Subject: Walking teaching robots for our secondary schools, 1,000 a year

Dear design office,

Our regional schools authority buys robotics equipment for 300 secondary schools by public tender. We need a table-top humanoid robot with seventeen servo joints, the number our course software addresses. Pupils store poses and string them into moves: walking forward, side-stepping, squatting and standing on one leg. The hands need not grip.

The robot should stand 400 mm high, so that a class can see it. It goes into store upright, in cupboard compartments 240 mm wide and 150 mm deep. Pupils carry it about, so it may weigh 2 kg at most.

Our charging cabinets take two-cell 7.4 V lithium polymer packs with an XT60 plug and a three-way XH balance plug. The pack must come out without a tool. We reckon on 30 W in use and need 0.35 hours (21 minutes) from a charge, which is one exercise. Moves are loaded over USB and started from Bluetooth tablets. A teacher must be able to cut the power to every joint with one switch.

It works indoors, on dry, flat desks. It will be knocked over in most lessons and must carry on working after a fall to the desk top.

The contract is for 1,000 robots a year. Bids above 450 euros a robot, battery included, are excluded, and below that the price carries most of the marks. School technicians do the repairs with small hand tools, and each school keeps its own spares. We therefore want few kinds of spare part, and a servo that can be changed without sending the robot back.

Kind regards,
Procurement, Regional Schools Authority

The designer's answer:

**What a 400 mm walker asks of its joints**

Seventeen servos at 59 g make 1.0 kg, half of the 2 kg allowed. My tally of all links comes to about 1.8 kg, so I rate the robot at 1.8 kg and use that for the loads.

The hard case is standing on one leg. The standing hip's roll servo holds up the torso, head and arms (1.02 kg, centred 32.5 mm inward) and the other leg (0.40 kg, 65 mm away). That takes 9.81 × (1.02 × 0.0325 + 0.40 × 0.065) = 0.58 N m. The other cases are the bent knee, a fall, and a stalled joint.

**Where the seventeen joints go**

The neck gets one, each arm three (shoulder pitch, shoulder roll, elbow) and each leg five (hip roll, hip pitch, knee, ankle pitch, ankle roll). Hip yaw would let the robot turn cleanly. It would take two servos from the arms and add a 40.5 mm case to each leg, within a fixed height. None of the required moves needs it, so I leave it out.

The shoulder pitch servos lie inside the torso, and the robot stands 208 mm wide at the hands. Outside the torso they would add 40.5 mm a side. Even with the torso narrowed to the pelvis's 85 mm, that makes about 270 mm, too wide for the compartment.

**One servo, paid for seventeen times**

The price limit decides the drive. Bus servos that report their position would help the lessons, but their extra cost is multiplied by seventeen. I take one plain digital hobby servo, 40 × 20 × 40.5 mm, with metal gears and two ball bearings. It stalls at 1.78 N m on 7.4 V and turns at 430 degrees a second unloaded. I allow a third of stall, 0.6 N m, for holding.

- Hip roll: 0.58 N m with a level torso leaves hardly any margin. The stored gait therefore sets a torso tilt of 6.5 degrees over the standing hip, 1.5 of it for the servo's give, and holds that side's arm out as a counterweight. I estimate 0.50 N m in the walk and 0.55 with the feet wide, up to 0.60 in motion.
- Knee: with the thigh 28 degrees forward the lever is 61 × sin 28° = 29 mm. With 1.54 kg above the knee that is 0.43 N m.
- Ankles: 0.6 N m carries 1.7 kg at a lever of 36 mm. The sole reaches 43 mm outward and 60 mm fore and aft, so poses must keep the weight well inside its edges.
- Arm: 0.19 kg, taken at 85 mm, needs 0.16 N m.

**Servo cases as bones**

A separate skeleton would duplicate the stiffness of the servo cases. I screw brackets straight to the cases' shaft faces and hang links on a U-shaped yoke, 54 mm over its arms. One arm lies on the driven horn, the other on a free disc on the far face. Carried on the horn alone, a standing hip would put 1.42 × 9.81 × 0.0255 = 0.36 N m of tilt on the horn. Only the neck and shoulder pitch joints, which carry a head or an arm, hang on the horn alone.

Two yokes bolted web to web, a quarter turn apart, make each hip and ankle, with axes 50 mm apart. Thigh and upper arm are a servo between two holders on the next yoke, 61 mm from axis to axis. In the shin, two flat plates join the knee and ankle servos at a right angle.

**Sheet metal, and one die**

Moulded brackets would need a tool for each of some seventeen shapes, spread over 1,000 robots a year. Laser-cut and bent sheet needs none. Only the yoke, at 14 a robot and 14,000 a year, pays for a progressive die.

The sheet is aluminium 5052-H32. In steel the fourteen yokes alone would gain about 0.23 kg and take the robot past 2 kg. Most pieces are 1.5 mm thick. The chest cover and shin armour are 1 mm, and the foot mounts 2 mm, for their tapped holes. Bends, apart from the fingers' curl, have an inside radius of one thickness, tabs are relieved where the sheet runs on beside them, and holes close to a bend are drilled after bending. Clinch nuts give the torso tabs their threads.

**A pack that a pupil can pull out**

The pack is 34 × 72 × 18 mm. Crosswise in the waist it would be shut in by both frames, with nothing to grip. Upright on the back it would bring the depth from 131 to about 151 mm. So it lies lengthwise on a tray and stands 32 mm out of the rear frame, held by a hook-and-loop strap.

At 1.5 Ah it stores 11.1 Wh, which is 0.37 hours at 30 W. Its 25C rating gives 37.5 A, against 17 × 1.9 = 32.3 A with every servo stalled, or 36.7 A on a full pack. Left and right servos have separate 20 A fuses.

A pack like this should give up only about 80% of its charge, though: 0.8 × 0.37 = 0.30 hours. The exercise takes 0.35 × 30 / 0.8 = 13.1 Wh, or 1.8 Ah from a new pack. Ageing can take another fifth, so the pack must grow to 2.2 Ah, and its place be worked out anew to keep it off the desk in a fall. The 85 g pack then gains about 85 × 0.7 / 1.5 = 40 g. That adds 0.04 × 9.81 × 0.0325 = 0.01 N m at the standing hip, whose peak in motion rises from 0.60 to 0.61 N m.

**Board and leads**

The controller stands on posts behind the rear frame, under the back cover. It has USB, Bluetooth and a 50 Hz pulse output for each servo. The main switch works a MOSFET that cuts all drives. Switch and battery socket sit on legs of the board below the cover's edge, within reach.

Each limb's leads gather into a wrapped bundle, tied to a post so that no pull reaches a plug. The yoke's web passes 7.5 mm clear of a servo's lead boot, and the bare lead bends in that space.

**Building and mending it**

Each horn goes on once its servo is screwed into its brackets, with a servo tester holding the shaft at its set angle. In a school the controller does the tester's job: a command holds the new servo at that angle and leaves the others without a pulse, so that no joint moves on the technician's fingers. Crosses, thighs, shins, feet and arms are built separately. The torso closes round the hip servos and tray, then takes the shoulder walls, the head on its top plate, and the chest cover. Limbs, board, leads and back cover follow. The front frame is open below each hip shaft, so that a hip servo drops out downward once its leg and free disc are off.

**Check against the tender**

- Seventeen servo joints: met.
- Height 400 mm: met, with 238 to the hip axes, 92 to the top plate and 70 to the horn tips.
- Compartment 240 × 150 mm: it fits at 208 × 131 mm standing, but it sags when switched off, so upright storage is not met. It needs a stand that holds up the torso, whose fit in the compartment and price have to be worked out.
- Mass 2 kg: about 1.84 kg by tally with the larger pack. With 8% to spare, the first robot must be weighed.
- 7.4 V pack with XT60 and XH plugs, out without a tool: met.
- 30 W and 0.35 hours: not met at 1.5 Ah. The 0.37 hours hold only if the pack is emptied completely, and 0.30 are usable.
- USB, Bluetooth and one switch for all joints: met.
- Walk, side-step, squat, one leg: to be tested. With the larger pack, hip roll passes its holding limit of 0.6 N m for a moment, so the gait must tilt the torso further. Side-stepping has no stored poses yet, and its loads must be worked out.
- Working after a fall: to be tested on front, back and sides, once the yoke is stronger.
- Dry, flat desks: the grip of the bare aluminium soles is to be tested, and pads added if they slip.
- Repair with hand tools: met, as the controller's horn command takes the place of a servo tester.
- Few kinds of spare: partly met, with one servo type throughout and one yoke at fourteen places, but holders and foot mounts come in two hands. I must ask the buyer whether that will do.
- 1,000 a year: the processes suit it; capacity is to be confirmed.
- 450 euros: not costed, so not shown. Bought parts, controller, sheet, die, stand and assembly must be priced before release. The plain servo, tool-free sheet parts and single die serve it.

**Trade-offs, and what stays open**

There is no balance sensing, so a push of about 2.5 N at the horns tips the robot. There are no brakes, so it sags when switched off, and storage waits for the stand. It turns only by shuffling. Poses must lift the arms before a leg swings wide, and nothing mechanical enforces that, so the controller must be made to refuse other poses. At full stall, carried by the horn's arm alone, the yoke's web twists at 3 × 1780 / (20 × 1.5²) = 119 MPa, past its shear yield of about 111 MPa. The yoke must be made thicker, and mass and hip load summed again. A hard knock on a horn can bend the mask, whose tab must be stiffened if a fall does so.

The model that follows has neither the larger pack nor the stand yet, and I hold back its release until both, and the open points above, are settled.

design.py (build123d, millimetres) builds the pieces and their assembly, and ends with product, the parts list, where each made piece names the folder of its shop programs. Its other words: bodies: what moves as one, the first standing still; joins: how the copies of a body hold; joints: a tree, each at 0 in the pose drawn; cables: drawn only; order: each copy with the way it comes from, and how far; show: about six seconds of the product at work; yearly: how many are made in a year; spec: the ratings, loads, sizes and flows of such a product; drives: what moves each axis; tools: tool points with their payload; balances: it walks, flies, swims or balances. Part 1 of 2:

FILE: design.py
"""Table-top humanoid of bent aluminium sheet and seventeen dual-shaft servos. It faces -y; its left side is +x."""

import math
from collections import defaultdict

from build123d import *


HEIGHT, WIDTH, ARM_LENGTH = 400, 190, 180

# Sheet. Every bend but the fingers' curl has an inside radius of one thickness, so a square one takes two thicknesses of each leg.
# A channel that straddles a servo is bent up to 0.3 wide, never narrow, and its screws draw it in; it is drawn as screwed up.
SHEET, SKIN, PLATE = 1.5, 1, 2  # most pieces; chest cover and shin armour; foot mounts
SHEET_BEND, SKIN_BEND, EDGE_GAP = 2 * SHEET, 2 * SKIN, 0.4
M2, M2_CLEAR, M3, M3_CLEAR, PILOT = 2, 2.2, 3, 3.2, 1.5
SINK, SINK_HOLE, SUNK_HEAD = 4.4, 2.4, (3.8, 1.2)  # ISO 15065 countersink for the ISO 7046 M2 head
CLINCH_HOLE, CLINCH_SHANK, CLINCH_BODY, CLINCH_KNURL = 3.6, 0.8, (4.1, 1.6), 0.06  # miniature M2 clinch nut; it needs 2.8 to an edge and has 3 or more

# Servo, 40 x 20 x 40.5 with a 25-tooth spline. Its frame: z along the shaft toward the horn, x toward the tail.
SERVO_HEAD, SERVO_TAIL, SERVO_HALF, SERVO_EDGE = 10, 30, 10, 1.5
HORN_SIDE, IDLER_SIDE = 19.25, 21.25  # the case's two faces from the middle of the joint
CASE_HALF, CASE_SHIFT = (HORN_SIDE + IDLER_SIDE) / 2, (HORN_SIDE - IDLER_SIDE) / 2
CASE_SEAMS = (8, -15)
GRID_AT, GRID = 20, 7.3
HORN_SIDE_HOLES = [(GRID_AT, GRID), (GRID_AT, -GRID), (GRID_AT + GRID, 0)]
IDLER_SIDE_HOLES = [(GRID_AT + i * GRID, j * GRID) for i in (-1, 1) for j in (1, -1)]
CASE_HOLES = HORN_SIDE_HOLES + IDLER_SIDE_HOLES
CAP_SCREWS = [(x, j * GRID) for x in (-GRID, GRID_AT + GRID) for j in (1, -1)]  # sunk in the horn face; they end in the upper half of the middle body
BOTTOM_SCREWS = [(-GRID, GRID), (-GRID, -GRID), (GRID_AT + GRID, 0)]  # sunk in the idler face, clear of its four pilot holes
CASE_SCREW_SEAT, CASE_SCREW_HEAD = (3.4, 1.3), (2.8, 1)
CASE_HOLE_DEPTH, SHAFT_THREAD_DEPTH, IDLER_THREAD, IDLER_THREAD_DEPTH = 7.5, 6, 2.5, 7
COLLAR_D, COLLAR_TOP, COLLAR_HOLE = 12, 20.5, 13
SPLINE_D, SPLINE_ROOT, SPLINE_TEETH, SPLINE_TOP, SHAFT_FOOT = 5.9, 5.3, 25, 23.4, 13
BOSS_D, BOSS_END = 6, 24  # the idler disc's journal
BOOT_AT, BOOT_HIGH, BOOT_FOOT, BOOT_TIP = -14.5, 6, (6, 7.5), (4, 5.5)
DISC_D, DISC_FACE, DISC_CIRCLE, DISC_ROOM = 20, 25.5, 14, 10.3
DISC_THICK, HORN_SEAT, HORN_RECESS, HORN_HUB, HORN_PILOT = 4, 24.4, 5.9, (9, 4.7), (7.3, 0.5)
DISC_SCREW, CASE_SCREW = 5, 8  # a disc screw is blunt: it has 3.2 of full thread, takes 64 N (10 MPa) at stall, and ends 0.75 short of the case
DISC_HOLES = [(DISC_CIRCLE / 2 * i, DISC_CIRCLE / 2 * j) for i, j in ((1, 0), (0, 1), (-1, 0), (0, -1))]

# Yoke
YOKE_WIDTH, YOKE_REACH, YOKE_EYE = 20, 25, 7.5
YOKE_SPARE_HOLES = [(17, 6), (17, -6)]
WEB_PITCH = DISC_CIRCLE / 2 * math.sin(math.radians(45))
WEB_HOLES = [(i * WEB_PITCH, j * WEB_PITCH) for i in (1, -1) for j in (1, -1)]

# Servo holder of thighs and upper arms
HOLDER_REACH, HOLDER_TOP, HOLDER_EDGE, HOLDER_SPLIT = 36, -9, 18.5, 0.5
HOLDER_SIDE = IDLER_SIDE - EDGE_GAP  # the plate stops short of the idler disc, which is as wide as the servo
HOLDER_SLOPE = ((HOLDER_TOP, 11), (20.5, -HOLDER_EDGE))
HOLDER_SLOTS, HOLDER_SLOT_WIDTH = [((-1.5, 11.5), (20, -10)), ((8.5, 11.5), (20, 0))], 2.8

# Forearm and claw
FOREARM_TOP, FOREARM_NOTCH, FOREARM_CHEVRON = DISC_ROOM, (38, 16), (48, 12, 20, 3.5)
HAND_HOLE_AT, HAND_HOLE_D = 65, 13
THUMB_ROOT = 87
THUMB = [(39, -SERVO_HALF, 12), (62.3, 7.4, 9), (87.6, -11.6, 4.4), (93, -4.4, 4.4), (79.1, 6, 1.5)]
FINGER_ROOT, FINGER_CURL, FINGER_RADIUS, FINGER_TIP = 89, 63, 16, 9.7
FINGER_SLOTS, FINGER_SLOT_WIDTH, FINGER_SLOT_FROM, FINGER_SLOT_END = (-10.5, 0, 10.5), 3, 79, 4

# Shin. Its frame: x along the knee servo, y down along the ankle servo, z along the knee's axis.
SHIN_LEAN, ANKLE_AT = 70, (27, 57)
SHIN_FRONT = ANKLE_AT[0] + SERVO_HALF
SHIN_TIP, SHIN_HOLLOW = 5, 12
ARMOUR_HOLES = [(33.3, 0), (33.3, 19)]
ARMOUR_TAB, ARMOUR_HEM, ARMOUR_POINT, KNEECAP_EDGE, KNEECAP_NOTCH = (-4, 23), 41, 51.5, 5, 13
ARMOUR_CHEVRONS, ARMOUR_CHEVRON = (30.3, 39.6), (12.8, 11.5, 3.2)

# Foot
SOLE_WIDTH, SOLE_LENGTH, SOLE_CORNER, SOLE_LIP, LIP_HOLE = 66, 120, 10, 8.5, (38, 5.5)
SOLE_OFFSET = (SERVO_TAIL - SERVO_HEAD) / 2
SOLE_HOLES = [(i * 10, j * 12) for i in (1, -1) for j in (1, -1)]
MOUNT_FLANGE, MOUNT_FLOOR = 6.5, SERVO_HALF + 1  # the servo lies clear of the bends and of the sole screws' tips

# Skeleton
ANKLE_Z = SHEET + PLATE + MOUNT_FLOOR
CROSS, LINK = 2 * YOKE_REACH, HOLDER_REACH + YOKE_REACH
HIP_X, SHOULDER_X, SHOULDER_Z = 32.5, WIDTH / 2 - SERVO_HALF - SHEET, 74
LEG_SPLAY, ARM_SPLAY, ARM_SWING, HEAD_TURN = 2.2, 3.5, {"right": 3, "left": -4}, 3
SHIN_DROP = ANKLE_AT[0] * math.cos(math.radians(SHIN_LEAN)) + ANKLE_AT[1] * math.sin(math.radians(SHIN_LEAN))
HIP_Z = ANKLE_Z + (2 * CROSS + LINK + SHIN_DROP) * math.cos(math.radians(LEG_SPLAY))

# Torso, measured from the middle between the hip roll axes
TORSO_TOP, TORSO_HALF = 91.5, SHOULDER_X - YOKE_REACH - DISC_FACE + HORN_SIDE
PELVIS_HALF, WAIST_Z, ARMPIT_Z = HIP_X + SERVO_HEAD, 24, SHOULDER_Z - SERVO_TAIL
TAB_END, TAB_HOLE_Y, TAB_HOLE_Z, TAB_WIDTH = 10.5, 14.5, (52, 82), 10
FRAME_SPARE_HOLES, FRAME_SPARE_D = [(0, 55.5), (0, 87.5)], 3.4
TOP_TAB, TOP_HOLE = (37, 48, 9.5), (42.5, 14.5)
TOP_HOLES = [(i * TOP_HOLE[0], j * TOP_HOLE[1] - CASE_SHIFT) for i in (1, -1) for j in (-1, 1)]
LEAD_X, LEAD_WINDOW, LEAD_NOTCH = TORSO_HALF - HORN_SIDE + BOOT_AT, (10, 16, 4), (7, 7)  # the shoulder leads' way through top plate and rear frame
SHOULDER_HALF, LUG_HALF, LUG_TOP, LUG_SLOT, LUG_SLOT_Z, LUG_SPARE_Z = 19, 17, 104.5, (22, 8.5), 97.3, 86.4
COVER_HALF, COVER_FACET, COVER_TOP, COVER_HEM = 40, 53, 90.5, (32, 11)
CHEST_Y, CHEST_NOTCH, CHEST_TONGUE, CHEST_HOLE_Z = -44, (33, 84.3), (57.5, 76.5), (62, 72)
EMBLEM = [(0, 51.6), (5.2, 59.6), (9.4, 56.8), (19.2, 65.8), (10.7, 50.5), (7.4, 52.5), (1.9, 47.5), (6.3, 40), (0, 44.9)]
TRAY_Z, TRAY_HALF, TRAY_WALL, TRAY_TAB, TRAY_HOLE = 19.5, 38, 17.5, (23, 34, 8.5), (28.5, 26.5)
SHELF_HALF, SHELF_END, BAY_HALF = 19.5, 47, 20.5
BATTERY, BATTERY_PAD = (34, 72, 18), (34, 64, 2)  # 4.5 stays free over the pack; its tolerance and swelling take 3.1
BATTERY_Y = BATTERY[1] / 2 + BATTERY_PAD[2] - HORN_SIDE
STRAP_Y, STRAP_WIDTH, STRAP_THICK = 35, 16, 1
VENTS, VENT_SIZE = 5, (3, 22)

# Mask, measured from the top plate
MASK_Y, MASK_CHIN, MASK_BROW_HALF, MASK_TAB = -32.5, (9, 4), 14.5, (13, 10)
MASK_TOP = DISC_FACE + IDLER_SIDE + SHEET
CHEEK_ANGLE, CHIN_NOTCH, FOREHEAD_HOLE = 48, 12.3, (42, 3.8)
MASK_BROW = [(0, 38), (12, 43.2), (0, 34.2)]
MASK_EYE = [(2, 29.7), (7, 30.5), (10.8, 35), (5, 33.4)]
MASK_MOUTH, MOUTH_CHEVRON = (21.4, 17.6, 13.8), (7, -5.3, 2.2)
CHEEK_SLOTS, CHEEK_SLOT = (27, 18.8, 10.5), (3.7, 13.3, 14.4, 3)
CHEEK_REAR, CHEEK_STEPS = (23, 15.5), [(59, 11.7, 1), (53.5, 6.5, 1), (46.5, 5.3, 1)]

# Controller and its posts
BOARD, BOARD_LEG, BOARD_Z, BOARD_HOLE = (76, 46, 1.6), (18, 12), 67, (32, 18)  # a leg reaches down on each side of the pack
BOARD_HOLES = [(i * BOARD_HOLE[0], j * BOARD_HOLE[1]) for i in (1, -1) for j in (1, -1)]
POST_LOW, POST_HIGH, POST_FLATS, POST_STUD = 12, 25, 5.5, 6
POST_CORNERS = POST_FLATS / math.cos(math.radians(30))
TIE_Y, TIE_BAND, TIE_HEAD = 48, (2.5, 1), (5, 3.6, 4.7)
BOARD_Y = IDLER_SIDE + SHEET + POST_LOW
BACK_Y = BOARD_Y + BOARD[2] + POST_HIGH + SHEET
PIN_PITCH, PIN, PIN_HOLE, HEADER_ROWS, HEADER_X, HEADER_BAR, PIN_OUT, PIN_TAIL = 2.54, 0.64, 1, 9, 31, 2.5, 6, 3  # 2.54 mm pin header
HEADER_PINS = [(i * PIN_PITCH, (HEADER_ROWS // 2 - k) * PIN_PITCH) for k in range(HEADER_ROWS) for i in (-1, 0, 1)]
PLUG = (7.8, 2.5, 14)  # three-way servo plug
GRIP = 0.04
CHARGE_PLUG, CHARGE_PITCH, CHARGE_AT = (9.8, 5.7, 7.8), 2.5, (-11, 30, 5)  # JST XH, three ways
LEG_X = (BOARD[0] - BOARD_LEG[0]) / 2
XT60, XT60_WALL, XT60_BACK, XT60_DEPTH, XT60_PLUG = (15.6, 8.4, 18.2), 0.8, 2, 7.5, 8  # XT60 battery connector, lying on the board
XT60_AT, XT60_PITCH, XT60_HOLE, XT60_LUG, XT60_LUG_HOLE = (-LEG_X, -25), 7.2, 2.7, (6.75, 6), 1.8
SWITCH_AT, SWITCH_BODY, SWITCH_LEVER, SWITCH_TRAVEL = (LEG_X, -30), (12.7, 6.9, 8), (4, 3, 4), 4
SWITCH_PITCH, SWITCH_PIN, SWITCH_HOLE = 4.7, (1.2, 0.4), 1.6

# Leads and their clips
CORE, WRAP, BUNDLE, POWER_WIRE = 1.1, 4.8, round(POST_CORNERS, 1), 3.5
CLIP_BASE, CLIP_WALL, CLIP_LENGTH, CLIP_MOUTH = (12, 10, 1.5), 1, 6, 3.5
CLIP_X, THIGH_CLIP, SHIN_CLIP = -4, 27.5, 15  # outward from the leg's middle; along the servo from its shaft


def outline(*corners):
    """A closed outline; a corner's third number is its radius."""
    with BuildSketch() as sketch:
        Polygon(*[corner[:2] for corner in corners], align=None)
        for x, y, *radius in corners:
            if radius:
                fillet(sketch.vertices().sort_by_distance((x, y, 0))[0], radius[0])
    return sketch.sketch


def both_sides(*corners):
    """An outline that is symmetric about x = 0, from the corners of its +x half."""
    return outline(*corners, *[(-x, *rest) for x, *rest in reversed(corners) if x])


def chevron(tip, half, rise, thick):
    """A V-shaped slot, symmetric about x = 0, whose legs start at y = tip and end at y = tip + rise."""
    return both_sides((0, tip), (half, tip + rise), (half, tip + rise + thick), (0, tip + thick))


def bend(plane, start, end, angle, thick, radius=None):
    """Bends on the edge from start to end of a face that stands on plane, outward to the edge's left; a positive angle folds
    toward the plane's normal. Gives the plane of the flange, with x along the edge and y = 0 where the bend ends."""
    a, b, up = plane.from_local_coords(start), plane.from_local_coords(end), plane.z_dir
    along, radius = (b - a).normalized(), radius or thick
    hinge = Axis(a + up * (thick + radius if angle > 0 else -radius), along if angle > 0 else -along)
    revolve(Face(Wire.make_polygon([a, b, b + up * thick, a + up * thick])), hinge, abs(angle))
    origin = Vertex(a + along * (plane.origin - a).dot(along)).rotate(hinge, abs(angle))
    turn = Axis((0, 0, 0), hinge.direction)
    return Plane(Vector(origin), along, up.rotate(turn, abs(angle)))


def holes(places, d):
    with BuildSketch() as sketch:
        with Locations(*places):
            Circle(d / 2)
    return sketch.sketch


def panel(x0, x1, y0, y1, radius=1):
    """A flange that starts at y0 and has round corners at y1."""
    return outline((x0, y0), (x1, y0), (x1, y1, radius), (x0, y1, radius))


# ---------------------------------------------------------------- brackets


def make_yoke():
    """The U that every driven link hangs on: its arms lie on horn and idler disc, its web on the next bracket."""
    arm, half, root = Plane.XY.offset(DISC_FACE), YOKE_WIDTH / 2, YOKE_REACH - SHEET_BEND
    with BuildPart() as yoke:
        with BuildSketch(arm):
            Circle(half)
            Rectangle(root, YOKE_WIDTH, align=(Align.MIN, Align.CENTER))
            Circle(YOKE_EYE / 2, mode=Mode.SUBTRACT)
            add(holes(DISC_HOLES + YOKE_SPARE_HOLES, M2_CLEAR), mode=Mode.SUBTRACT)
        extrude(amount=SHEET)
        bend(arm, (root, half), (root, -half), -90, SHEET)
        mirror(about=Plane.XY)
        with BuildSketch(Plane.YZ.offset(YOKE_REACH - SHEET)):
            Rectangle(YOKE_WIDTH, 2 * (DISC_FACE - SHEET))
            Circle(YOKE_EYE / 2, mode=Mode.SUBTRACT)
            add(holes(WEB_HOLES, M2_CLEAR), mode=Mode.SUBTRACT)
        extrude(amount=SHEET)
    return yoke.part


def make_holder_a():
    """Slotted plate on the servo's +y side, with a flange on its idler face and a foot on the next yoke."""
    plate = Plane((0, SERVO_HALF, 0), (1, 0, 0), (0, 1, 0))
    foot, edge, inner = HOLDER_REACH - SHEET_BEND, IDLER_SIDE - SHEET, SERVO_HALF - SHEET
    flange, corner, relief = DISC_ROOM, foot - SHEET, edge - 1
    with BuildPart() as holder:
        with BuildSketch(plate):
            add(outline((*HOLDER_SLOPE[0], 1), (*HOLDER_SLOPE[1], 1), (foot, -HOLDER_EDGE), (foot, edge - SHEET), (corner, edge), (flange, edge),
                        (flange, relief, 0.7), (flange - SHEET, relief, 0.7), (flange - SHEET, HOLDER_SIDE), (HOLDER_TOP, HOLDER_SIDE, 1)))
            for start, end in HOLDER_SLOTS:
                SlotCenterPoint(((start[0] + end[0]) / 2, (start[1] + end[1]) / 2), end, HOLDER_SLOT_WIDTH, mode=Mode.SUBTRACT)
        extrude(amount=SHEET)
        bend(plate, (flange, edge), (corner, edge), -90, SHEET)
        with BuildSketch(Plane.XY.offset(-IDLER_SIDE - SHEET)):
            add(panel(flange, corner, inner, HOLDER_SPLIT))
            add(holes(IDLER_SIDE_HOLES, M2_CLEAR), mode=Mode.SUBTRACT)
        extrude(amount=SHEET)
        bend(plate, (foot, edge - SHEET), (foot, -HOLDER_EDGE), -90, SHEET)
        with BuildSketch(Plane((HOLDER_REACH - SHEET, 0, 0), (0, 0, -1), (1, 0, 0))):
            add(panel(-HOLDER_EDGE, edge - SHEET, inner, HOLDER_SPLIT))
            add(holes(WEB_HOLES, M2_CLEAR), mode=Mode.SUBTRACT)
        extrude(amount=SHEET)
    return holder.part


def make_holder_b():
    with BuildPart() as holder:
        add(mirror(make_holder_a(), Plane.XZ, mode=Mode.PRIVATE))
    return holder.part


def make_forearm():
    """A channel round the elbow servo: its flanges end in thumbs, its back in four fingers that curl inward."""
    back, half, inner = Plane((0, SERVO_HALF, 0), (0, 0, 1), (0, 1, 0)), CASE_HALF - SHEET, SERVO_HALF - SHEET
    tip, spread, rise, thick = FOREARM_CHEVRON
    edges = [-half, *[x + k * FINGER_SLOT_WIDTH / 2 for x in FINGER_SLOTS for k in (-1, 1)], half]
    fingers = list(zip(edges[::2], edges[1::2]))
    with BuildPart() as forearm:
        with BuildSketch(Plane.XY.offset(CASE_HALF)):
            add(outline((FOREARM_TOP, inner), (FOREARM_TOP, -SERVO_HALF, 1), *THUMB, (THUMB_ROOT, inner)))
            add(holes(CASE_HOLES, M2_CLEAR), mode=Mode.SUBTRACT)
        extrude(amount=SHEET)
        bend(back, (half, THUMB_ROOT), (half, FOREARM_TOP), -90, SHEET)
        mirror(about=Plane.XY)
        with BuildSketch(back):
            add(both_sides((0, FOREARM_NOTCH[0], 0.5), (FOREARM_NOTCH[1], FOREARM_TOP), (half, FOREARM_TOP), (half, FINGER_ROOT), (0, FINGER_ROOT)))
            add(chevron(tip, spread, -rise, thick), mode=Mode.SUBTRACT)
            add(holes([(0, HAND_HOLE_AT)], HAND_HOLE_D), mode=Mode.SUBTRACT)
            with Locations(*[(x, FINGER_ROOT) for x in FINGER_SLOTS]):
                SlotOverall(2 * (FINGER_ROOT - FINGER_SLOT_FROM), FINGER_SLOT_WIDTH, rotation=90, mode=Mode.SUBTRACT)
        extrude(amount=SHEET)
        for left, right in fingers:
            tips = bend(back, (left, FINGER_ROOT), (right, FINGER_ROOT), -FINGER_CURL, SHEET, FINGER_RADIUS)
        with BuildSketch(tips):
            add(panel(-half, half, 0, FINGER_TIP, 2))
            with Locations(*[(x, 0) for x in FINGER_SLOTS]):
                SlotOverall(2 * FINGER_SLOT_END, FINGER_SLOT_WIDTH, rotation=90, mode=Mode.SUBTRACT)
        extrude(amount=SHEET)
    return forearm.part


def on_ankle_servo(places):
    return [(ANKLE_AT[0] + y, ANKLE_AT[1] - x) for x, y in places]


def make_shin_plate():
    """Joins the knee and ankle servos at a right angle; it has the holes of both servo faces, so it fits either side."""
    rear, low = ANKLE_AT[0] - SERVO_HALF, ANKLE_AT[1] - SHIN_TIP
    with BuildPart() as plate:
        with BuildSketch():
            add(outline((SHIN_TIP, -SERVO_HALF), (SHIN_FRONT, -SERVO_HALF, 1.5), (SHIN_FRONT, low), (rear, low), (rear, SERVO_HALF, SHIN_HOLLOW - 0.5), (SHIN_TIP, SERVO_HALF)))
            add(holes([(0, 0), ANKLE_AT], 2 * DISC_ROOM), mode=Mode.SUBTRACT)
            add(holes(CASE_HOLES + on_ankle_servo(CASE_HOLES) + ARMOUR_HOLES, M2_CLEAR), mode=Mode.SUBTRACT)
        extrude(amount=SHEET)
    return plate.part


def make_shin_armour():
    """Shield with a notched kneecap and two chevrons; two tabs go between the shin plates."""
    front = Plane((SHIN_FRONT, 0, 0), (0, 0, -1), (1, 0, 0))
    half, root, top = CASE_HALF + SHEET, CASE_HALF - SKIN_BEND, SKIN - SERVO_HALF
    (upper, lower), relief = ARMOUR_TAB, root - 0.8
    spread, rise, thick = ARMOUR_CHEVRON
    with BuildPart() as armour:
        with BuildSketch(Plane.XY.offset(CASE_HALF - SKIN)):  # tab
            add(outline((SHIN_FRONT - SKIN, upper), (SHIN_FRONT - SKIN, lower), (SERVO_TAIL + 0.3, lower, 1), (SERVO_TAIL + 0.3, upper, 1)))
            add(holes(ARMOUR_HOLES, M2_CLEAR), mode=Mode.SUBTRACT)
        extrude(amount=SKIN)
        bend(front, (-root, upper), (-root, lower), -90, SKIN)
        mirror(about=Plane.XY)
        with BuildSketch(front):
            add(both_sides((half, top), (half, upper - 1.5), (relief, upper - 1.5, 0.7), (relief, upper, 0.7), (root, upper), (root, lower), (relief, lower, 0.7),
                           (relief, lower + 1.5, 0.7), (half, lower + 1.5), (half, ARMOUR_HEM, 1), (0, ARMOUR_POINT, 1)))
            for tip in ARMOUR_CHEVRONS:
                add(chevron(tip, spread, -rise, thick), mode=Mode.SUBTRACT)
        extrude(amount=SKIN)
        kneecap = bend(front, (half, top), (-half, top), -90, SKIN)
        with BuildSketch(kneecap):
            add(both_sides((half, 0), (half, SHIN_FRONT - SKIN - KNEECAP_EDGE, 0.5), (0, SHIN_FRONT - SKIN - KNEECAP_NOTCH, 1)))
        extrude(amount=SKIN)
    return armour.part


def make_foot_mount_left():
    """Channel under the ankle roll servo. The tall rear flange takes the stall torque by four screws, 43 N each, and is screwed up first;
    the screw in the low front flange only steadies the case."""
    base = Plane((0, -MOUNT_FLOOR - PLATE, 0), (1, 0, 0), (0, 1, 0))
    front, rear, root, top = PLATE - HORN_SIDE, IDLER_SIDE - PLATE, PLATE - MOUNT_FLOOR, MOUNT_FLANGE - MOUNT_FLOOR
    with BuildPart() as mount:
        with BuildSketch(base):
            add(outline((-SERVO_HEAD, front), (SERVO_TAIL, front), (SERVO_TAIL, rear), (-SERVO_HEAD, rear, 1)))
            add(holes([(SOLE_OFFSET + x, y) for x, y in SOLE_HOLES], M2), mode=Mode.SUBTRACT)
        extrude(amount=PLATE)
        bend(base, (SERVO_TAIL, front), (-SERVO_HEAD, front), 90, PLATE)
        with BuildSketch(Plane.XY.offset(HORN_SIDE)):
            add(panel(-SERVO_HEAD, SERVO_TAIL, root, top))
            Circle(COLLAR_HOLE / 2, mode=Mode.SUBTRACT)
            add(holes(CASE_HOLES + [(-GRID, -GRID)], M2_CLEAR), mode=Mode.SUBTRACT)
        extrude(amount=PLATE)
        bend(base, (DISC_ROOM, rear), (SERVO_TAIL, rear), 90, PLATE)
        with BuildSketch(Plane.XY.offset(-IDLER_SIDE - PLATE)):
            add(panel(DISC_ROOM, SERVO_TAIL, root, SERVO_HALF))
            add(holes(IDLER_SIDE_HOLES, M2_CLEAR), mode=Mode.SUBTRACT)
        extrude(amount=PLATE)
    return mount.part


def make_foot_mount_right():
    with BuildPart() as mount:
        add(mirror(make_foot_mount_left(), Plane.XZ, mode=Mode.PRIVATE))
    return mount.part


def make_sole():
    half, end = SOLE_WIDTH / 2 - SHEET_BEND, SOLE_LENGTH / 2
    lip_end, toe = end - SOLE_CORNER, SOLE_WIDTH / 2 - SOLE_CORNER
    with BuildPart() as sole:
        lip = bend(Plane.XY, (half, lip_end), (half, -lip_end), 90, SHEET)
        with BuildSketch(lip):
            add(panel(-lip_end, lip_end, 0, SOLE_LIP - SHEET_BEND, 2))
            add(holes([(k * LIP_HOLE[0], LIP_HOLE[1] - SHEET_BEND) for k in (1, -1)], M2_CLEAR), mode=Mode.SUBTRACT)
        extrude(amount=SHEET)
        mirror(about=Plane.YZ)
        with BuildSketch():
            add(both_sides((toe, -end, 2), (half, -lip_end - SHEET), (half, lip_end + SHEET), (toe, end, 2)))
        extrude(amount=SHEET)
        with Locations(*[Plane((x, y, 0), z_dir=(0, 0, -1)).location for x, y in SOLE_HOLES]):
            CounterSinkHole(SINK_HOLE / 2, SINK / 2, SHEET, 90)
    return sole.part


# ---------------------------------------------------------------- torso


def on_hip_servos(places):
    return [(side * (HIP_X - x), y) for side in (1, -1) for x, y in places]


def mirrored(*places):
    return [(side * x, y) for x, y in places for side in (1, -1)]


def frame_outline():
    """Pelvis, waist and chest of both frame plates, with the holes that they share."""
    half, ledge, inner = TORSO_HALF - SHEET_BEND, TORSO_TOP - SHEET - SHEET_BEND, TOP_TAB[0]
    with BuildSketch() as sketch:
        add(both_sides((PELVIS_HALF, -SERVO_HALF, 1), (PELVIS_HALF, WAIST_Z, 3), (half, ARMPIT_Z - 5, 3), (half, ledge), (inner, ledge),
                       (inner, ledge - 1, 0.7), (inner - SHEET, ledge - 1, 0.7), (inner - SHEET, TORSO_TOP, 1)))
        add(holes(on_hip_servos(CASE_HOLES) + mirrored(TRAY_HOLE), M2_CLEAR), mode=Mode.SUBTRACT)
    return sketch.sketch


def add_tabs(plane, depth, angle):
    """Four tabs that reach between the shoulder plates and two under the top plate, each with a hole for a clinch nut.
    depth is from the frame's inner face to the shoulder axis."""
    half, ledge, length = TORSO_HALF - SHEET_BEND, TORSO_TOP - SHEET - SHEET_BEND, depth - SHEET - TAB_END
    inner, outer, reach = TOP_TAB
    for side in (1, -1):
        for z in TAB_HOLE_Z:
            tab = bend(plane, (side * half, z + side * TAB_WIDTH / 2), (side * half, z - side * TAB_WIDTH / 2), angle, SHEET)
            with BuildSketch(tab) as sketch:
                add(panel(-side * z - TAB_WIDTH / 2, -side * z + TAB_WIDTH / 2, 0, length))
                add(holes([(-side * z, length - TAB_HOLE_Y + TAB_END)], CLINCH_HOLE), mode=Mode.SUBTRACT)
            extrude(sketch.sketch, SHEET)
        ends = sorted((side * inner, side * outer))
        with BuildSketch(bend(plane, (ends[0], ledge), (ends[1], ledge), angle, SHEET)) as sketch:
            add(panel(*ends, 0, reach))
            add(holes([(side * TOP_HOLE[0], CASE_HALF - SHEET - TOP_HOLE[1])], CLINCH_HOLE), mode=Mode.SUBTRACT)
        extrude(sketch.sketch, SHEET)


def make_front_frame():
    plate = Plane.XZ.offset(HORN_SIDE)
    with BuildPart() as frame:
        with BuildSketch(plate):
            add(frame_outline())
            with Locations(*on_hip_servos([(0, -SERVO_HALF)])):  # open below, so that a hip servo drops out
                SlotCenterToCenter(2 * SERVO_HALF, COLLAR_HOLE, rotation=90, mode=Mode.SUBTRACT)
            add(holes(on_hip_servos([(-GRID, GRID)]), M2_CLEAR), mode=Mode.SUBTRACT)
            add(holes(FRAME_SPARE_HOLES, FRAME_SPARE_D), mode=Mode.SUBTRACT)
        extrude(amount=SHEET)
        add_tabs(plate, HORN_SIDE, -90)
    return frame.part


def make_rear_frame():
    plate = Plane.XZ.offset(-IDLER_SIDE - SHEET)
    with BuildPart() as frame:
        with BuildSketch(plate):
            add(frame_outline())
            add(holes(on_hip_servos([(0, 0)]), 2 * DISC_ROOM), mode=Mode.SUBTRACT)
            for side in (1, -1):  # the corners open round the idler discs
                add(outline(*[(side * x, z) for x, z in ((HIP_X - 8, 0), (HIP_X - 8, -2 * SERVO_HALF), (2 * HIP_X, -2 * SERVO_HALF), (2 * HIP_X, DISC_ROOM), (HIP_X, DISC_ROOM))]), mode=Mode.SUBTRACT)
            add(both_sides((BAY_HALF, TRAY_Z - SHEET - EDGE_GAP, 1.5), (BAY_HALF, ARMPIT_Z, 1.5)), mode=Mode.SUBTRACT)  # the pack and its shelf stand out here
            with Locations(*mirrored((LEAD_X, TORSO_TOP))):
                SlotOverall(2 * LEAD_NOTCH[1], LEAD_NOTCH[0], rotation=90, mode=Mode.SUBTRACT)
            add(holes([(x, BOARD_Z + z) for x, z in BOARD_HOLES], M3_CLEAR), mode=Mode.SUBTRACT)
        extrude(amount=SHEET)
        add_tabs(plate, IDLER_SIDE, 90)
    return frame.part


def make_shoulder_plate():
    """Side wall that carries a shoulder pitch servo, with the slotted lug on top."""
    with BuildPart() as plate:
        with BuildSketch():
            add(both_sides((SHOULDER_HALF, ARMPIT_Z, 2), (SHOULDER_HALF, COVER_TOP - 2), (LUG_HALF, COVER_TOP), (LUG_HALF, LUG_TOP - 4, 3), (LUG_HALF - 4, LUG_TOP, 3)))
            with Locations((0, LUG_SLOT_Z)):
                RectangleRounded(*LUG_SLOT, 3, mode=Mode.SUBTRACT)
            add(holes([(0, SHOULDER_Z)], COLLAR_HOLE), mode=Mode.SUBTRACT)
            add(holes([(y, SHOULDER_Z - x) for x, y in HORN_SIDE_HOLES] + [(0, LUG_SPARE_Z)], M2_CLEAR), mode=Mode.SUBTRACT)
            add(holes(mirrored(*[(TAB_HOLE_Y, z) for z in TAB_HOLE_Z + CHEST_HOLE_Z]), M2_CLEAR), mode=Mode.SUBTRACT)
        extrude(amount=SHEET)
    return plate.part


def make_top_plate():
    """Spans the shoulders and carries the neck's horn; it lifts off with the head. The shoulder servos' leads turn in its windows."""
    with BuildPart() as plate:
        with BuildSketch():
            with Locations((0, -CASE_SHIFT)):
                RectangleRounded(2 * (TORSO_HALF - EDGE_GAP), 2 * (CASE_HALF - EDGE_GAP), 1)
            Circle(YOKE_EYE / 2, mode=Mode.SUBTRACT)
            add(holes(DISC_HOLES, M2_CLEAR), mode=Mode.SUBTRACT)
            with Locations(*mirrored((LEAD_X, LEAD_WINDOW[2]))):
                RectangleRounded(*LEAD_WINDOW[:2], 3, mode=Mode.SUBTRACT)
        extrude(amount=-SHEET)
        with Locations(*TOP_HOLES):
            CounterSinkHole(SINK_HOLE / 2, SINK / 2, SHEET, 90)
    return plate.part


def make_battery_tray():
    """Floor of the battery bay; its slanted ends close the waist, and four tabs with clinch nuts tie the two frames together.
    It runs out through the rear frame as a shelf, notched for the strap."""
    floor = Plane.XY.offset(TRAY_Z - SHEET)
    front, rear = SHEET_BEND - HORN_SIDE, IDLER_SIDE - SHEET_BEND
    inner, outer, high = TRAY_TAB
    waist = math.degrees(math.atan2(ARMPIT_Z - WAIST_Z, TORSO_HALF - PELVIS_HALF))
    with BuildPart() as tray:
        with BuildSketch(floor):
            add(both_sides((TRAY_HALF, front), (TRAY_HALF, rear), (SHELF_HALF, rear, 1), (SHELF_HALF, SHELF_END, 1.5)))  # shelf
            with Locations(*mirrored((SHELF_HALF, STRAP_Y))):
                Rectangle(2 * SHELF_HALF - BATTERY[0], STRAP_WIDTH + 1, mode=Mode.SUBTRACT)
        extrude(amount=SHEET)
        with BuildSketch(bend(floor, (TRAY_HALF, rear), (TRAY_HALF, front), round(waist), SHEET)):
            add(panel(-rear, -front, 0, TRAY_WALL))
        extrude(amount=SHEET)
        for side, y in ((1, rear), (-1, front)):
            ends = sorted((side * inner, side * outer))
            with BuildSketch(bend(floor, (side * ends[0], y), (side * ends[1], y), 90, SHEET)):
                add(panel(*ends, 0, high))
                add(holes([(side * TRAY_HOLE[0], TRAY_HOLE[1] - TRAY_Z - SHEET)], CLINCH_HOLE), mode=Mode.SUBTRACT)
            extrude(amount=SHEET)
        mirror(about=Plane.YZ)
    return tray.part


def cover_sizes(thick):
    """Where the flat front of a cover ends, the width of its facets, and how far behind the front its sides start."""
    facet = math.radians(COVER_FACET)
    first, second = 2 * thick * math.tan(facet / 2), 2 * thick * math.tan((math.pi / 2 - facet) / 2)
    return COVER_HALF - first, (TORSO_HALF - COVER_HALF) / math.cos(facet) - first - second, (TORSO_HALF - COVER_HALF) * math.tan(facet) + second


def add_cover_side(front, thick, low):
    """The +x facet of a cover with its two bends, of which the first ends at low; gives the plane of the side, whose x runs downward."""
    half, width, _ = cover_sizes(thick)
    facet = bend(front, (half, COVER_TOP), (half, low), -COVER_FACET, thick)
    extrude(facet * outline((-COVER_TOP, 0), (-low, 0), (-ARMPIT_Z, width), (-COVER_TOP, width)), thick, facet.z_dir)
    return bend(facet, (-COVER_TOP, width), (-ARMPIT_Z, width), COVER_FACET - 90, thick)


def make_chest_cover():
    front = Plane.XZ.offset(-CHEST_Y - SKIN)
    half, _, start = cover_sizes(SKIN)
    side, tongue = -CHEST_Y - start - HORN_SIDE - SHEET - EDGE_GAP, -CHEST_Y - start - TAB_END
    low, high = CHEST_TONGUE
    with BuildPart() as cover:
        with BuildSketch(add_cover_side(front, SKIN, WAIST_Z + 1)):
            add(outline((-COVER_TOP, 0), (-ARMPIT_Z, 0), (-ARMPIT_Z, side, 1), (-low, side, 0.5), (-low, tongue, 1), (-high, tongue, 1), (-high, side, 0.5), (-COVER_TOP, side, 1)))
            add(holes([(-z, -CHEST_Y - start - TAB_HOLE_Y) for z in CHEST_HOLE_Z], CLINCH_HOLE), mode=Mode.SUBTRACT)
        extrude(amount=SKIN)
        mirror(about=Plane.YZ)
        with BuildSketch(front):
            add(both_sides((*COVER_HEM, 1), (half, WAIST_Z - 1), (half, COVER_TOP), (CHEST_NOTCH[0], COVER_TOP), (0, CHEST_NOTCH[1], 2)))
            add(both_sides(*EMBLEM), mode=Mode.SUBTRACT)  # lightning-shaped window
        extrude(amount=SKIN)
    return cover.part


def make_back_cover():
    """Over the board, open at top and bottom for the leads. Pack, plug and main switch lie open below its edge, and ahead of the plane
    from the heels to its screws, on which the robot lies or falls. Built like the chest cover, then turned round."""
    front = Plane.XZ.offset(BACK_Y - SHEET)
    half, _, start = cover_sizes(SHEET)
    with BuildPart() as cover:
        with BuildSketch(add_cover_side(front, SHEET, ARMPIT_Z)):
            add(panel(-COVER_TOP, -ARMPIT_Z, 0, BACK_Y - start - IDLER_SIDE - SHEET - EDGE_GAP))
        extrude(amount=SHEET)
        mirror(about=Plane.YZ)
        with BuildSketch(front):
            add(both_sides((half, ARMPIT_Z), (half, COVER_TOP)))
            add(holes([(x, BOARD_Z + z) for x, z in BOARD_HOLES], M3_CLEAR), mode=Mode.SUBTRACT)
            with Locations((0, BOARD_Z)), GridLocations(2.5 * VENT_SIZE[0], 0, VENTS, 1):
                SlotOverall(VENT_SIZE[1], VENT_SIZE[0], rotation=90, mode=Mode.SUBTRACT)
        extrude(amount=SHEET)
    return cover.part


def make_mask():
    """Face with two swept cheeks that rise into horns, and a tab on top of the head servo.
    A knock of 15 N on a horn bends it at the tab. A steady push tips the robot at 2.5 N, and in a fall chest or back land first."""
    face, top = Plane.XZ.offset(-MASK_Y - SHEET), MASK_TOP - SHEET_BEND
    chin, brow = Vector(*MASK_CHIN), Vector(MASK_BROW_HALF, top)
    near, far, rise, thick = CHEEK_SLOT
    spread, drop, gap = MOUTH_CHEVRON
    with BuildPart() as mask:
        cheek = bend(face, brow, chin, -CHEEK_ANGLE, SHEET)
        foot = cheek.to_local_coords(face.from_local_coords(chin)).X  # the cheek's x runs down its bend, to the chin
        reach = CHEEK_REAR[1]
        horn = (HEIGHT - HIP_Z - TORSO_TOP - cheek.from_local_coords((foot, reach)).Z) / -cheek.x_dir.Z
        with BuildSketch(cheek):
            add(outline(*[(foot - up, *rest) for up, *rest in [(0, 0), (*CHEEK_REAR, 3), (horn + 0.5, reach, 0.6), (horn - 3, CHEEK_STEPS[0][1], 1), *CHEEK_STEPS, ((brow - chin).length, 0)]]))
            for up in CHEEK_SLOTS:
                add(outline((foot - up, near), (foot - up - rise, far, 0.25), (foot - up - rise + thick, far), (foot - up + thick, near, 0.25)), mode=Mode.SUBTRACT)
        extrude(amount=SHEET)
        mirror(about=Plane.YZ)
        with BuildSketch(face):
            add(both_sides((0, CHIN_NOTCH), (MASK_CHIN[0] - 1, MASK_CHIN[1]), MASK_CHIN, (MASK_BROW_HALF, top)))
            add(holes([(0, FOREHEAD_HOLE[0])], FOREHEAD_HOLE[1]), mode=Mode.SUBTRACT)
            add(both_sides(*MASK_BROW), mode=Mode.SUBTRACT)
            for side in (1, -1):
                add(outline(*[(side * x, z) for x, z in MASK_EYE]), mode=Mode.SUBTRACT)
            for tip in MASK_MOUTH:
                add(chevron(tip, spread, drop, gap), mode=Mode.SUBTRACT)
        extrude(amount=SHEET)
        half, end = MASK_TAB
        bend(face, (-half, top), (half, top), -90, SHEET)
        with BuildSketch(Plane.XY.offset(MASK_TOP - SHEET)):
            add(outline((half, MASK_Y + SHEET_BEND), (SERVO_HALF, -end, 1), (-SERVO_HALF, -end, 1), (-half, MASK_Y + SHEET_BEND)))
            add(holes([(y, -x) for x, y in IDLER_SIDE_HOLES], M2_CLEAR), mode=Mode.SUBTRACT)
        extrude(amount=SHEET)
    return mask.part


def header_pins(side):
    """A header's pins on the board, row by row from the top: signal, plus, ground, with ground at the board's edge."""
    return [(side * (HEADER_X + x), y) for x, y in HEADER_PINS]


XT60_PINS = [(XT60_AT[0] + k * XT60_PITCH / 2, XT60_AT[1]) for k in (-1, 1)]  # plus, minus: with its mouth toward -y, an XT60PW-M has plus at -x
XT60_LUGS = [(XT60_AT[0] + k * XT60_LUG[0], XT60_AT[1] - XT60_LUG[1]) for k in (1, -1)]
SWITCH_PINS = [(SWITCH_AT[0] + k * SWITCH_PITCH, SWITCH_AT[1]) for k in (-1, 0, 1)]


def board_outline():
    half, top, (wide, drop) = BOARD[0] / 2, BOARD[1] / 2, BOARD_LEG
    return both_sides((half - wide, -top, 2), (half - wide, -top - drop, 2), (half, -top - drop, 2), (half, top, 2))


def make_controller():
    with BuildPart() as board:
        with BuildSketch():
            add(board_outline())
            add(holes(BOARD_HOLES, M3_CLEAR), mode=Mode.SUBTRACT)
            add(holes(header_pins(1) + header_pins(-1), PIN_HOLE), mode=Mode.SUBTRACT)
            add(holes(XT60_PINS, XT60_HOLE), mode=Mode.SUBTRACT)
            add(holes(XT60_LUGS, XT60_LUG_HOLE), mode=Mode.SUBTRACT)
            add(holes(SWITCH_PINS, SWITCH_HOLE), mode=Mode.SUBTRACT)
        extrude(amount=BOARD[2])
    return board.part


# ---------------------------------------------------------------- bought pieces

UP = (Align.CENTER, Align.CENTER, Align.MIN)
DOWN = (Align.CENTER, Align.CENTER, Align.MAX)


def spline(play=0):
    """The servo's 25 teeth."""
    step = math.pi / SPLINE_TEETH
    radii = ((SPLINE_D + play) / 2, (SPLINE_ROOT + play) / 2)
    return outline(*[(radii[k % 2] * math.cos(k * step), radii[k % 2] * math.sin(k * step)) for k in range(2 * SPLINE_TEETH)])


def make_servo_case():
    """Gear cap and bottom cover, each screwed to the middle body, with the idler's journal and the boot of the lead."""
    length, middle = SERVO_HEAD + SERVO_TAIL, (SERVO_TAIL - SERVO_HEAD) / 2
    with BuildPart() as case:
        with Locations((middle, 0, CASE_SHIFT)):
            Box(length, 2 * SERVO_HALF, 2 * CASE_HALF)
        fillet(case.edges(), SERVO_EDGE)
        for z in CASE_SEAMS:
            with BuildSketch(Plane.XY.offset(z)), Locations((middle, 0)):
                Rectangle(length + 1, 2 * SERVO_HALF + 1)
                RectangleRounded(length - 0.5, 2 * SERVO_HALF - 0.5, SERVO_EDGE, mode=Mode.SUBTRACT)
            extrude(amount=0.3, mode=Mode.SUBTRACT)
        for out, size in ((-1, BOOT_FOOT), (BOOT_HIGH, BOOT_TIP)):
            with BuildSketch(Plane.YZ.offset(-SERVO_HEAD - out)), Locations((0, BOOT_AT)):
                RectangleRounded(*size, 1.5)
        loft()
        with Locations((0, 0, HORN_SIDE)):
            Cylinder(COLLAR_D / 2, COLLAR_TOP - HORN_SIDE, align=UP)
        with Locations((0, 0, -IDLER_SIDE)):
            Cylinder(BOSS_D / 2, BOSS_END - IDLER_SIDE, align=DOWN)
        chamfer(case.edges().sort_by(Axis.Z)[0], 0.3)
        (seat, depth), (head, high) = CASE_SCREW_SEAT, CASE_SCREW_HEAD
        with Locations(*[Pos(x, y, HORN_SIDE - depth) for x, y in CAP_SCREWS], *[Pos(x, y, depth - IDLER_SIDE) * Rot(180, 0, 0) for x, y in BOTTOM_SCREWS]):
            Cylinder(seat / 2, depth, align=UP, mode=Mode.SUBTRACT)
            Cylinder(head / 2, high, align=UP)
            add_recess(high, 0.6 * head, 0.6 * high)
        with Locations((0, 0, SHAFT_FOOT)):
            Cylinder(SPLINE_D / 2 + 0.03, COLLAR_TOP, align=UP, mode=Mode.SUBTRACT)
        with Locations((0, 0, -BOSS_END)):
            Cylinder(IDLER_THREAD / 2, IDLER_THREAD_DEPTH, align=UP, mode=Mode.SUBTRACT)
        with Locations(*[(x, y, HORN_SIDE) for x, y in HORN_SIDE_HOLES]):
            Cylinder(PILOT / 2, CASE_HOLE_DEPTH, align=DOWN, mode=Mode.SUBTRACT)
        with Locations(*[(x, y, -IDLER_SIDE) for x, y in IDLER_SIDE_HOLES]):
            Cylinder(PILOT / 2, CASE_HOLE_DEPTH, align=UP, mode=Mode.SUBTRACT)
    return case.part


def make_servo_output():
    with BuildPart() as output:
        with Locations((0, 0, SHAFT_FOOT)):
            Cylinder(SPLINE_D / 2, COLLAR_TOP - SHAFT_FOOT, align=UP)
        with BuildSketch(Plane.XY.offset(COLLAR_TOP)):
            add(spline())
        extrude(amount=SPLINE_TOP - COLLAR_TOP)
        with Locations((0, 0, SPLINE_TOP)):
            Cylinder(M3 / 2, SHAFT_THREAD_DEPTH, align=DOWN, mode=Mode.SUBTRACT)
    return output.part


def add_disc():
    """Horn or idler disc, with a lead-in for the yoke and four pilot holes."""
    with BuildPart() as disc:
        with Locations((0, 0, DISC_FACE)):
            Cylinder(DISC_D / 2, DISC_THICK, align=DOWN)
        chamfer(disc.edges().sort_by(Axis.Z)[-1], 0.4)
        with Locations(*[(x, y, DISC_FACE) for x, y in DISC_HOLES]):
            Hole(PILOT / 2)
    add(disc.part)


def make_horn():
    """Its pilot centres the yoke by the eye; the yoke's arms spring over it with about 5 N."""
    pilot, proud = HORN_PILOT
    with BuildPart() as horn:
        add_disc()
        with Locations((0, 0, DISC_FACE)):
            Cylinder(HORN_HUB[0] / 2, HORN_HUB[1], align=DOWN)
            Cylinder(pilot / 2, proud, align=UP)
        chamfer(horn.edges().sort_by(Axis.Z)[-1], 0.3)
        with BuildSketch(Plane.XY.offset(SPLINE_TOP)):
            add(spline(0.04))
        extrude(amount=-HORN_HUB[1], mode=Mode.SUBTRACT)
        with Locations((0, 0, DISC_FACE + proud)):
            CounterBoreHole(M3_CLEAR / 2, HORN_RECESS / 2, DISC_FACE + proud - HORN_SEAT)
    return horn.part


def make_idler_disc():
    """It is captive under its sunk screw, and floats 0.35 on the journal, which gives the yoke its clearance going on."""
    with BuildPart() as idler:
        add_disc()
        with Locations((0, 0, DISC_FACE)):
            CounterBoreHole(BOSS_D / 2 + 0.05, YOKE_EYE / 2, DISC_FACE - BOSS_END + 0.1)
    return idler.part


def add_recess(top, across, depth):
    """Cross recess in a screw's head."""
    with Locations((0, 0, top)), PolarLocations(0, 2, angular_range=180):
        Box(across, across / 4.5, depth, align=DOWN, mode=Mode.SUBTRACT)


def make_screw(d, length, head, high, point=0):
    """Pan head screw with a cross recess; a tapping screw has a point."""
    tip = (0.2, -length), (d / 2, point - length)
    blunt = (0.38 * d, -length), (d / 2, 0.12 * d - length)
    with BuildPart() as screw:
        with BuildSketch(Plane.XZ):
            add(outline((0, -length), *(tip if point else blunt), (d / 2, 0), (head / 2, 0), (head / 2, high, 0.55 * high), (0, high)))
        revolve(axis=Axis.Z)
        add_recess(high, d, 0.6 * high)
    return screw.part


def make_countersunk_screw(length):
    head, high = SUNK_HEAD
    with BuildPart() as screw:
        with BuildSketch(Plane.XZ):
            add(outline((0, -length), (M2 / 2, -length), (M2 / 2, -high), (head / 2, (head - SINK) / 2), (head / 2, 0), (0, 0)))
        revolve(axis=Axis.Z)
        add_recess(0, M2, 0.7)
    return screw.part


def make_lock_nut(d, flats, hexagon, high):
    """Hexagon nut with a nylon ring in its crown."""
    with BuildPart() as nut:
        with BuildSketch():
            RegularPolygon(flats / 2, 6, major_radius=False)
        extrude(amount=hexagon)
        with Locations((0, 0, hexagon)):
            Cone(0.475 * flats, 0.4 * flats, high - hexagon, align=UP)
        Cylinder(d / 2, high, align=UP, mode=Mode.SUBTRACT)
    return nut.part


def make_clinch_nut():
    with BuildPart() as nut:
        Cylinder(CLINCH_BODY[0] / 2, CLINCH_BODY[1], align=UP)
        Cylinder((CLINCH_HOLE + CLINCH_KNURL) / 2, CLINCH_SHANK, align=DOWN)
        Hole(M2 / 2)
    return nut.part


def make_post(length):
    with BuildPart() as post:
        with BuildSketch():
            RegularPolygon(POST_FLATS / 2, 6, major_radius=False, rotation=30)
        extrude(amount=length)
        Cylinder(M3 / 2, POST_STUD, align=DOWN)
        with Locations((0, 0, length)):
            Cylinder(M3 / 2, POST_STUD, align=DOWN, mode=Mode.SUBTRACT)
    return post.part


def make_battery():
    with BuildPart() as battery:
        Box(*BATTERY, align=UP)
        fillet(battery.edges(), 2)
    return battery.part


def make_battery_pad():
    """A strip along the tray, turned up the front frame as a buffer for the pack's end."""
    width, length, thick = BATTERY_PAD
    with BuildPart() as pad:
        with BuildSketch(Plane.YZ):
            add(outline((0, 0, thick), (length, 0), (length, thick), (thick, thick), (thick, BATTERY[2]), (0, BATTERY[2])))
        extrude(amount=width / 2, both=True)
    return pad.part


def make_strap():
    """Hook-and-loop band round the pack and its shelf, outside the rear frame; it closes underneath."""
    width, high = BATTERY[0], BATTERY[2] + BATTERY_PAD[2] + SHEET
    with BuildPart() as strap:
        with BuildSketch(Plane.XZ), Locations((0, high / 2 - SHEET)):
            RectangleRounded(width + 2 * STRAP_THICK, high + 2 * STRAP_THICK, STRAP_THICK)
            Rectangle(width, high, mode=Mode.SUBTRACT)
        extrude(amount=STRAP_WIDTH / 2, both=True)
    return strap.part


def make_cable_tie():
    """Closed round a post and the bundle of leads beside it."""
    width, thick = TIE_BAND
    with BuildPart() as tie:
        with BuildSketch(), Locations((POST_CORNERS / 2, 0)):
            SlotCenterToCenter(POST_CORNERS, POST_CORNERS + 2 * thick)
            SlotCenterToCenter(POST_CORNERS, POST_CORNERS, mode=Mode.SUBTRACT)
        extrude(amount=width / 2, both=True)
        with Locations((POST_CORNERS, (POST_CORNERS + thick + TIE_HEAD[1]) / 2)):
            Box(*TIE_HEAD)
    return tie.part


def make_cable_clip():
    """A split ring on a self-adhesive base; the bundle runs along y."""
    middle = CLIP_BASE[2] + BUNDLE / 2
    with BuildPart() as clip:
        Box(*CLIP_BASE, align=UP)
        fillet(clip.edges().filter_by(Axis.Z), 1)
        with BuildSketch(Plane.XZ), Locations((0, middle)):
            Circle(BUNDLE / 2 + CLIP_WALL)
            Circle(BUNDLE / 2 + 0.1, mode=Mode.SUBTRACT)
            Rectangle(CLIP_MOUTH, BUNDLE, align=(Align.CENTER, Align.MIN), mode=Mode.SUBTRACT)
        extrude(amount=CLIP_LENGTH / 2, both=True)
    return clip.part


def make_header():
    with BuildPart() as header:
        Box(3 * PIN_PITCH, HEADER_ROWS * PIN_PITCH, HEADER_BAR, align=UP)
        with Locations(*[(x, y, -PIN_TAIL) for x, y in HEADER_PINS]):
            Box(PIN, PIN, PIN_TAIL + HEADER_BAR + PIN_OUT, align=UP)
    return header.part

def make_servo_plug():
    with BuildPart() as plug:
        Box(*PLUG, align=UP)
        chamfer(plug.edges().filter_by(Axis.Z).group_by(Axis.Y)[-1], 0.6)
        with GridLocations(PIN_PITCH, 0, 3, 1):
            Box(PIN - GRIP, PIN - GRIP, PIN_OUT + 1, align=UP, mode=Mode.SUBTRACT)
    return plug.part


def xt60_outline(less=0):
    """Square at the plus side and bevelled at the minus side, so that it goes in one way only."""
    x, y = XT60[0] / 2 - less, XT60[1] / 2 - less
    return outline((-x, -y), (x - 0.6 * y, -y), (x, -0.4 * y), (x, 0.4 * y), (x - 0.6 * y, y), (-x, y))


def make_battery_socket():
    """It lies on the board with its mouth toward -y, on two power pins and two soldered lugs."""
    mouth = Plane((0, XT60_BACK - XT60[2], XT60[1] / 2), (1, 0, 0), (0, -1, 0))
    with BuildPart() as socket:
        with BuildSketch(mouth):
            add(xt60_outline())
        extrude(amount=-XT60[2])
        with GridLocations(XT60_PITCH, 0, 2, 1):
            Cylinder(XT60_HOLE / 2 - 0.1, PIN_TAIL, align=DOWN)
        with Locations((0, -XT60_LUG[1], -PIN_TAIL)), GridLocations(2 * XT60_LUG[0], 0, 2, 1):
            Box(0.4, XT60_LUG_HOLE - 0.3, PIN_TAIL + XT60[1] / 2, align=UP)
        with BuildSketch(mouth):
            add(xt60_outline(XT60_WALL))
        extrude(amount=-XT60_DEPTH - 0.3, mode=Mode.SUBTRACT)
    return socket.part


def make_battery_plug():
    with BuildPart() as plug:
        extrude(xt60_outline(), XT60_PLUG, (0, 0, 1))
        extrude(xt60_outline(XT60_WALL - GRIP / 2), XT60_DEPTH, (0, 0, -1))
    return plug.part


def make_charge_plug():
    with BuildPart() as plug:
        Box(*CHARGE_PLUG, align=UP)
        with GridLocations(CHARGE_PITCH, 0, 3, 1):
            Box(1, 1, CHARGE_PLUG[2] / 2, align=UP, mode=Mode.SUBTRACT)
    return plug.part


def make_switch_housing():
    """Slide switch: a base in a folded steel frame, on three pins."""
    length, width, high = SWITCH_BODY
    with BuildPart() as housing:
        Box(length - 0.4, width - 0.4, high, align=UP)
        with Locations((0, 0, high)):
            Box(length, width, high - 0.8, align=DOWN)
            Box(SWITCH_LEVER[0] + SWITCH_TRAVEL + 0.2, SWITCH_LEVER[1] + 0.2, 1, align=DOWN, mode=Mode.SUBTRACT)
        with GridLocations(SWITCH_PITCH, 0, 3, 1):
            Box(*SWITCH_PIN, PIN_TAIL, align=DOWN)
    return housing.part


def make_switch_lever():
    with BuildPart() as lever:
        with Locations((-SWITCH_TRAVEL / 2, 0, SWITCH_BODY[2] + SWITCH_LEVER[2])):
            Box(*SWITCH_LEVER[:2], SWITCH_LEVER[2] + 0.95, align=DOWN)
    return lever.part


# ---------------------------------------------------------------- where each copy goes, and in what order

places, bodies = defaultdict(list), defaultdict(list, torso=[])
joints, drives, joins, tools, boots, clips = [], [], [], [], {}, {}
X, Y, Z = Vector(1, 0, 0), Vector(0, 1, 0), Vector(0, 0, 1)
FLIP = Rot(180, 0, 0)
SERVO = "dual-shaft digital hobby servo 40 x 20 x 40.5, 6 to 8.4 V, at 7.4 V 1.78 N m, 1.9 A, 180 deg, metal gears, two ball bearings"
STALL, HOLDING, SPEED = 1.78, 0.6, 430  # N m and degrees a second at 7.4 V; a third of stall can be held for long


def frame(origin, x, z):
    return Plane(origin, x, z).location


def point(place, x=0, y=0, z=0):
    return [round(v, 3) for v in (place * Pos(x, y, z)).position]


def way(place, x=0, y=0, z=1):
    return [round(v, 6) for v in (place * Pos(x, y, z)).position - place.position]


def copy(piece, body, place):
    places[piece].append(place)
    bodies[body].append(name := f"{piece}-{len(places[piece])}")
    return name


def put(steps, names, source=None, travel=30):
    """One step of the assembly; source is the side that the copies come from."""
    steps.append({"put": names if isinstance(names, list) else [names], **({"from": list(source), "travel": travel} if source else {})})


def put_group(steps, name, group, source, travel):
    steps.append({"group": name, "steps": group})
    put(steps, "@" + name, source, travel)


def screw_down(steps, piece, body, face, spots, travel=10):
    """Screws or nuts that bear on the plane z = 0 of face."""
    put(steps, [copy(piece, body, face * Pos(*spot)) for spot in spots], way(face), travel)


def clinch(steps, sheet, face, spots):
    """Presses nuts into the anodised sheet whose inner side is the plane z = 0 of face."""
    put(steps, nuts := [copy("Clinch nut", "torso", face * Pos(*spot)) for spot in spots], way(face), 3)
    joins.extend([nut, sheet, "press"] for nut in nuts)  # clinched


def servo_faces(servo, thick=SHEET):
    """The outside of a sheet on the horn side and on the idler side of a servo."""
    return servo * Pos(0, 0, HORN_SIDE + thick), servo * FLIP * Pos(0, 0, IDLER_SIDE + thick)


class Axle:
    """One servo and the joint that it drives: its case is on one body, its output with horn and idler disc on the other.
    Mid-travel, 1500 microseconds, is the middle of the joint's range. So a servo tester holds the shaft while the horn goes on:
    70 degrees off centre at shoulder roll, 55 at the knee, 30 at hip pitch, 25 at hip roll, and centred at the others.
    25 teeth and four holes give the horn 100 places; the controller trims the 1.8 degrees that are left, and sends no pulse beyond the travel."""

    def __init__(self, name, servo, case_body, disc, disc_body, parent, axis, limits, **more):
        self.servo, self.disc, self.case_body, self.disc_body = servo, disc, case_body, disc_body
        self.unit = [copy("Servo case", case_body, servo), copy("Servo output", disc_body, disc)]
        moves = disc_body if parent == case_body else case_body
        joints.append({"name": name, "type": "hinge", "on": parent, "moves": moves, "at": point(servo), "axis": axis, "range": limits, **more})
        drives.append({"joint": name, "by": self.unit, "rated": HOLDING, "peak": STALL, "speed": SPEED, "brake": False})
        boots[name] = (case_body, servo)

    def fit_discs(self, steps, idler=True):
        self.horn = copy("Horn", self.disc_body, self.disc)
        put(steps, self.horn, way(self.disc), 10)
        if idler:
            put(steps, copy("Idler disc", self.disc_body, self.disc * FLIP), way(self.disc, z=-1), 10)
            screw_down(steps, "Idler screw", self.case_body, self.servo * FLIP * Pos(0, 0, BOSS_END), [(0, 0)])

    def screw_horn(self, steps):
        screw_down(steps, "Short tapping screw", self.disc_body, self.disc * Pos(0, 0, DISC_FACE + SHEET), DISC_HOLES)
        screw_down(steps, "Horn screw", self.disc_body, self.disc * Pos(0, 0, HORN_SEAT), [(0, 0)])

    def screw_yoke(self, steps):
        """The yoke has snapped onto the horn's pilot, which holds the limb while the screws go in."""
        joins.append([f"Yoke-{places['Yoke'].index(self.disc) + 1}", self.horn, "snap"])
        self.screw_horn(steps)
        screw_down(steps, "Short tapping screw", self.disc_body, self.disc * FLIP * Pos(0, 0, DISC_FACE + SHEET), DISC_HOLES)


def stick_clip(steps, body, host, place):
    """A clip for the leg's bundle, on the face z = 0 of place."""
    put(steps, clip := copy("Cable clip", body, place), way(place), 10)
    joins.append([clip, host, "glue"])
    clips[body] = place * Pos(0, 0, CLIP_BASE[2] + BUNDLE / 2)


def bolt_web(steps, body, yoke):
    """Four screws from inside a yoke through its web and the sheet behind it, with their lock nuts."""
    screw_down(steps, "Web screw", body, yoke * frame((YOKE_REACH - SHEET, 0, 0), Y, -X), WEB_HOLES, 8)
    screw_down(steps, "Lock nut", body, yoke * frame((YOKE_REACH + SHEET, 0, 0), Y, X), WEB_HOLES, 4)


def build_cross(body, upper, lower):
    """Two yokes web to web, a quarter turn apart."""
    steps = []
    put(steps, copy("Yoke", body, lower))
    put(steps, copy("Yoke", body, upper), way(lower, 1, 0, 0))
    bolt_web(steps, body, upper)
    return steps


def build_link(axle, yoke):
    """Thigh or upper arm: a servo between two holders, which stand on the next joint's yoke."""
    steps, body, servo = [], axle.case_body, axle.servo
    put(steps, copy("Yoke", body, yoke))
    put(steps, [copy("Holder A", body, servo), copy("Holder B", body, servo)], way(servo, -1, 0, 0))
    bolt_web(steps, body, yoke)
    put(steps, axle.unit, way(servo), 50)
    screw_down(steps, "Long tapping screw", body, servo_faces(servo)[1], IDLER_SIDE_HOLES)
    axle.fit_discs(steps)
    return steps
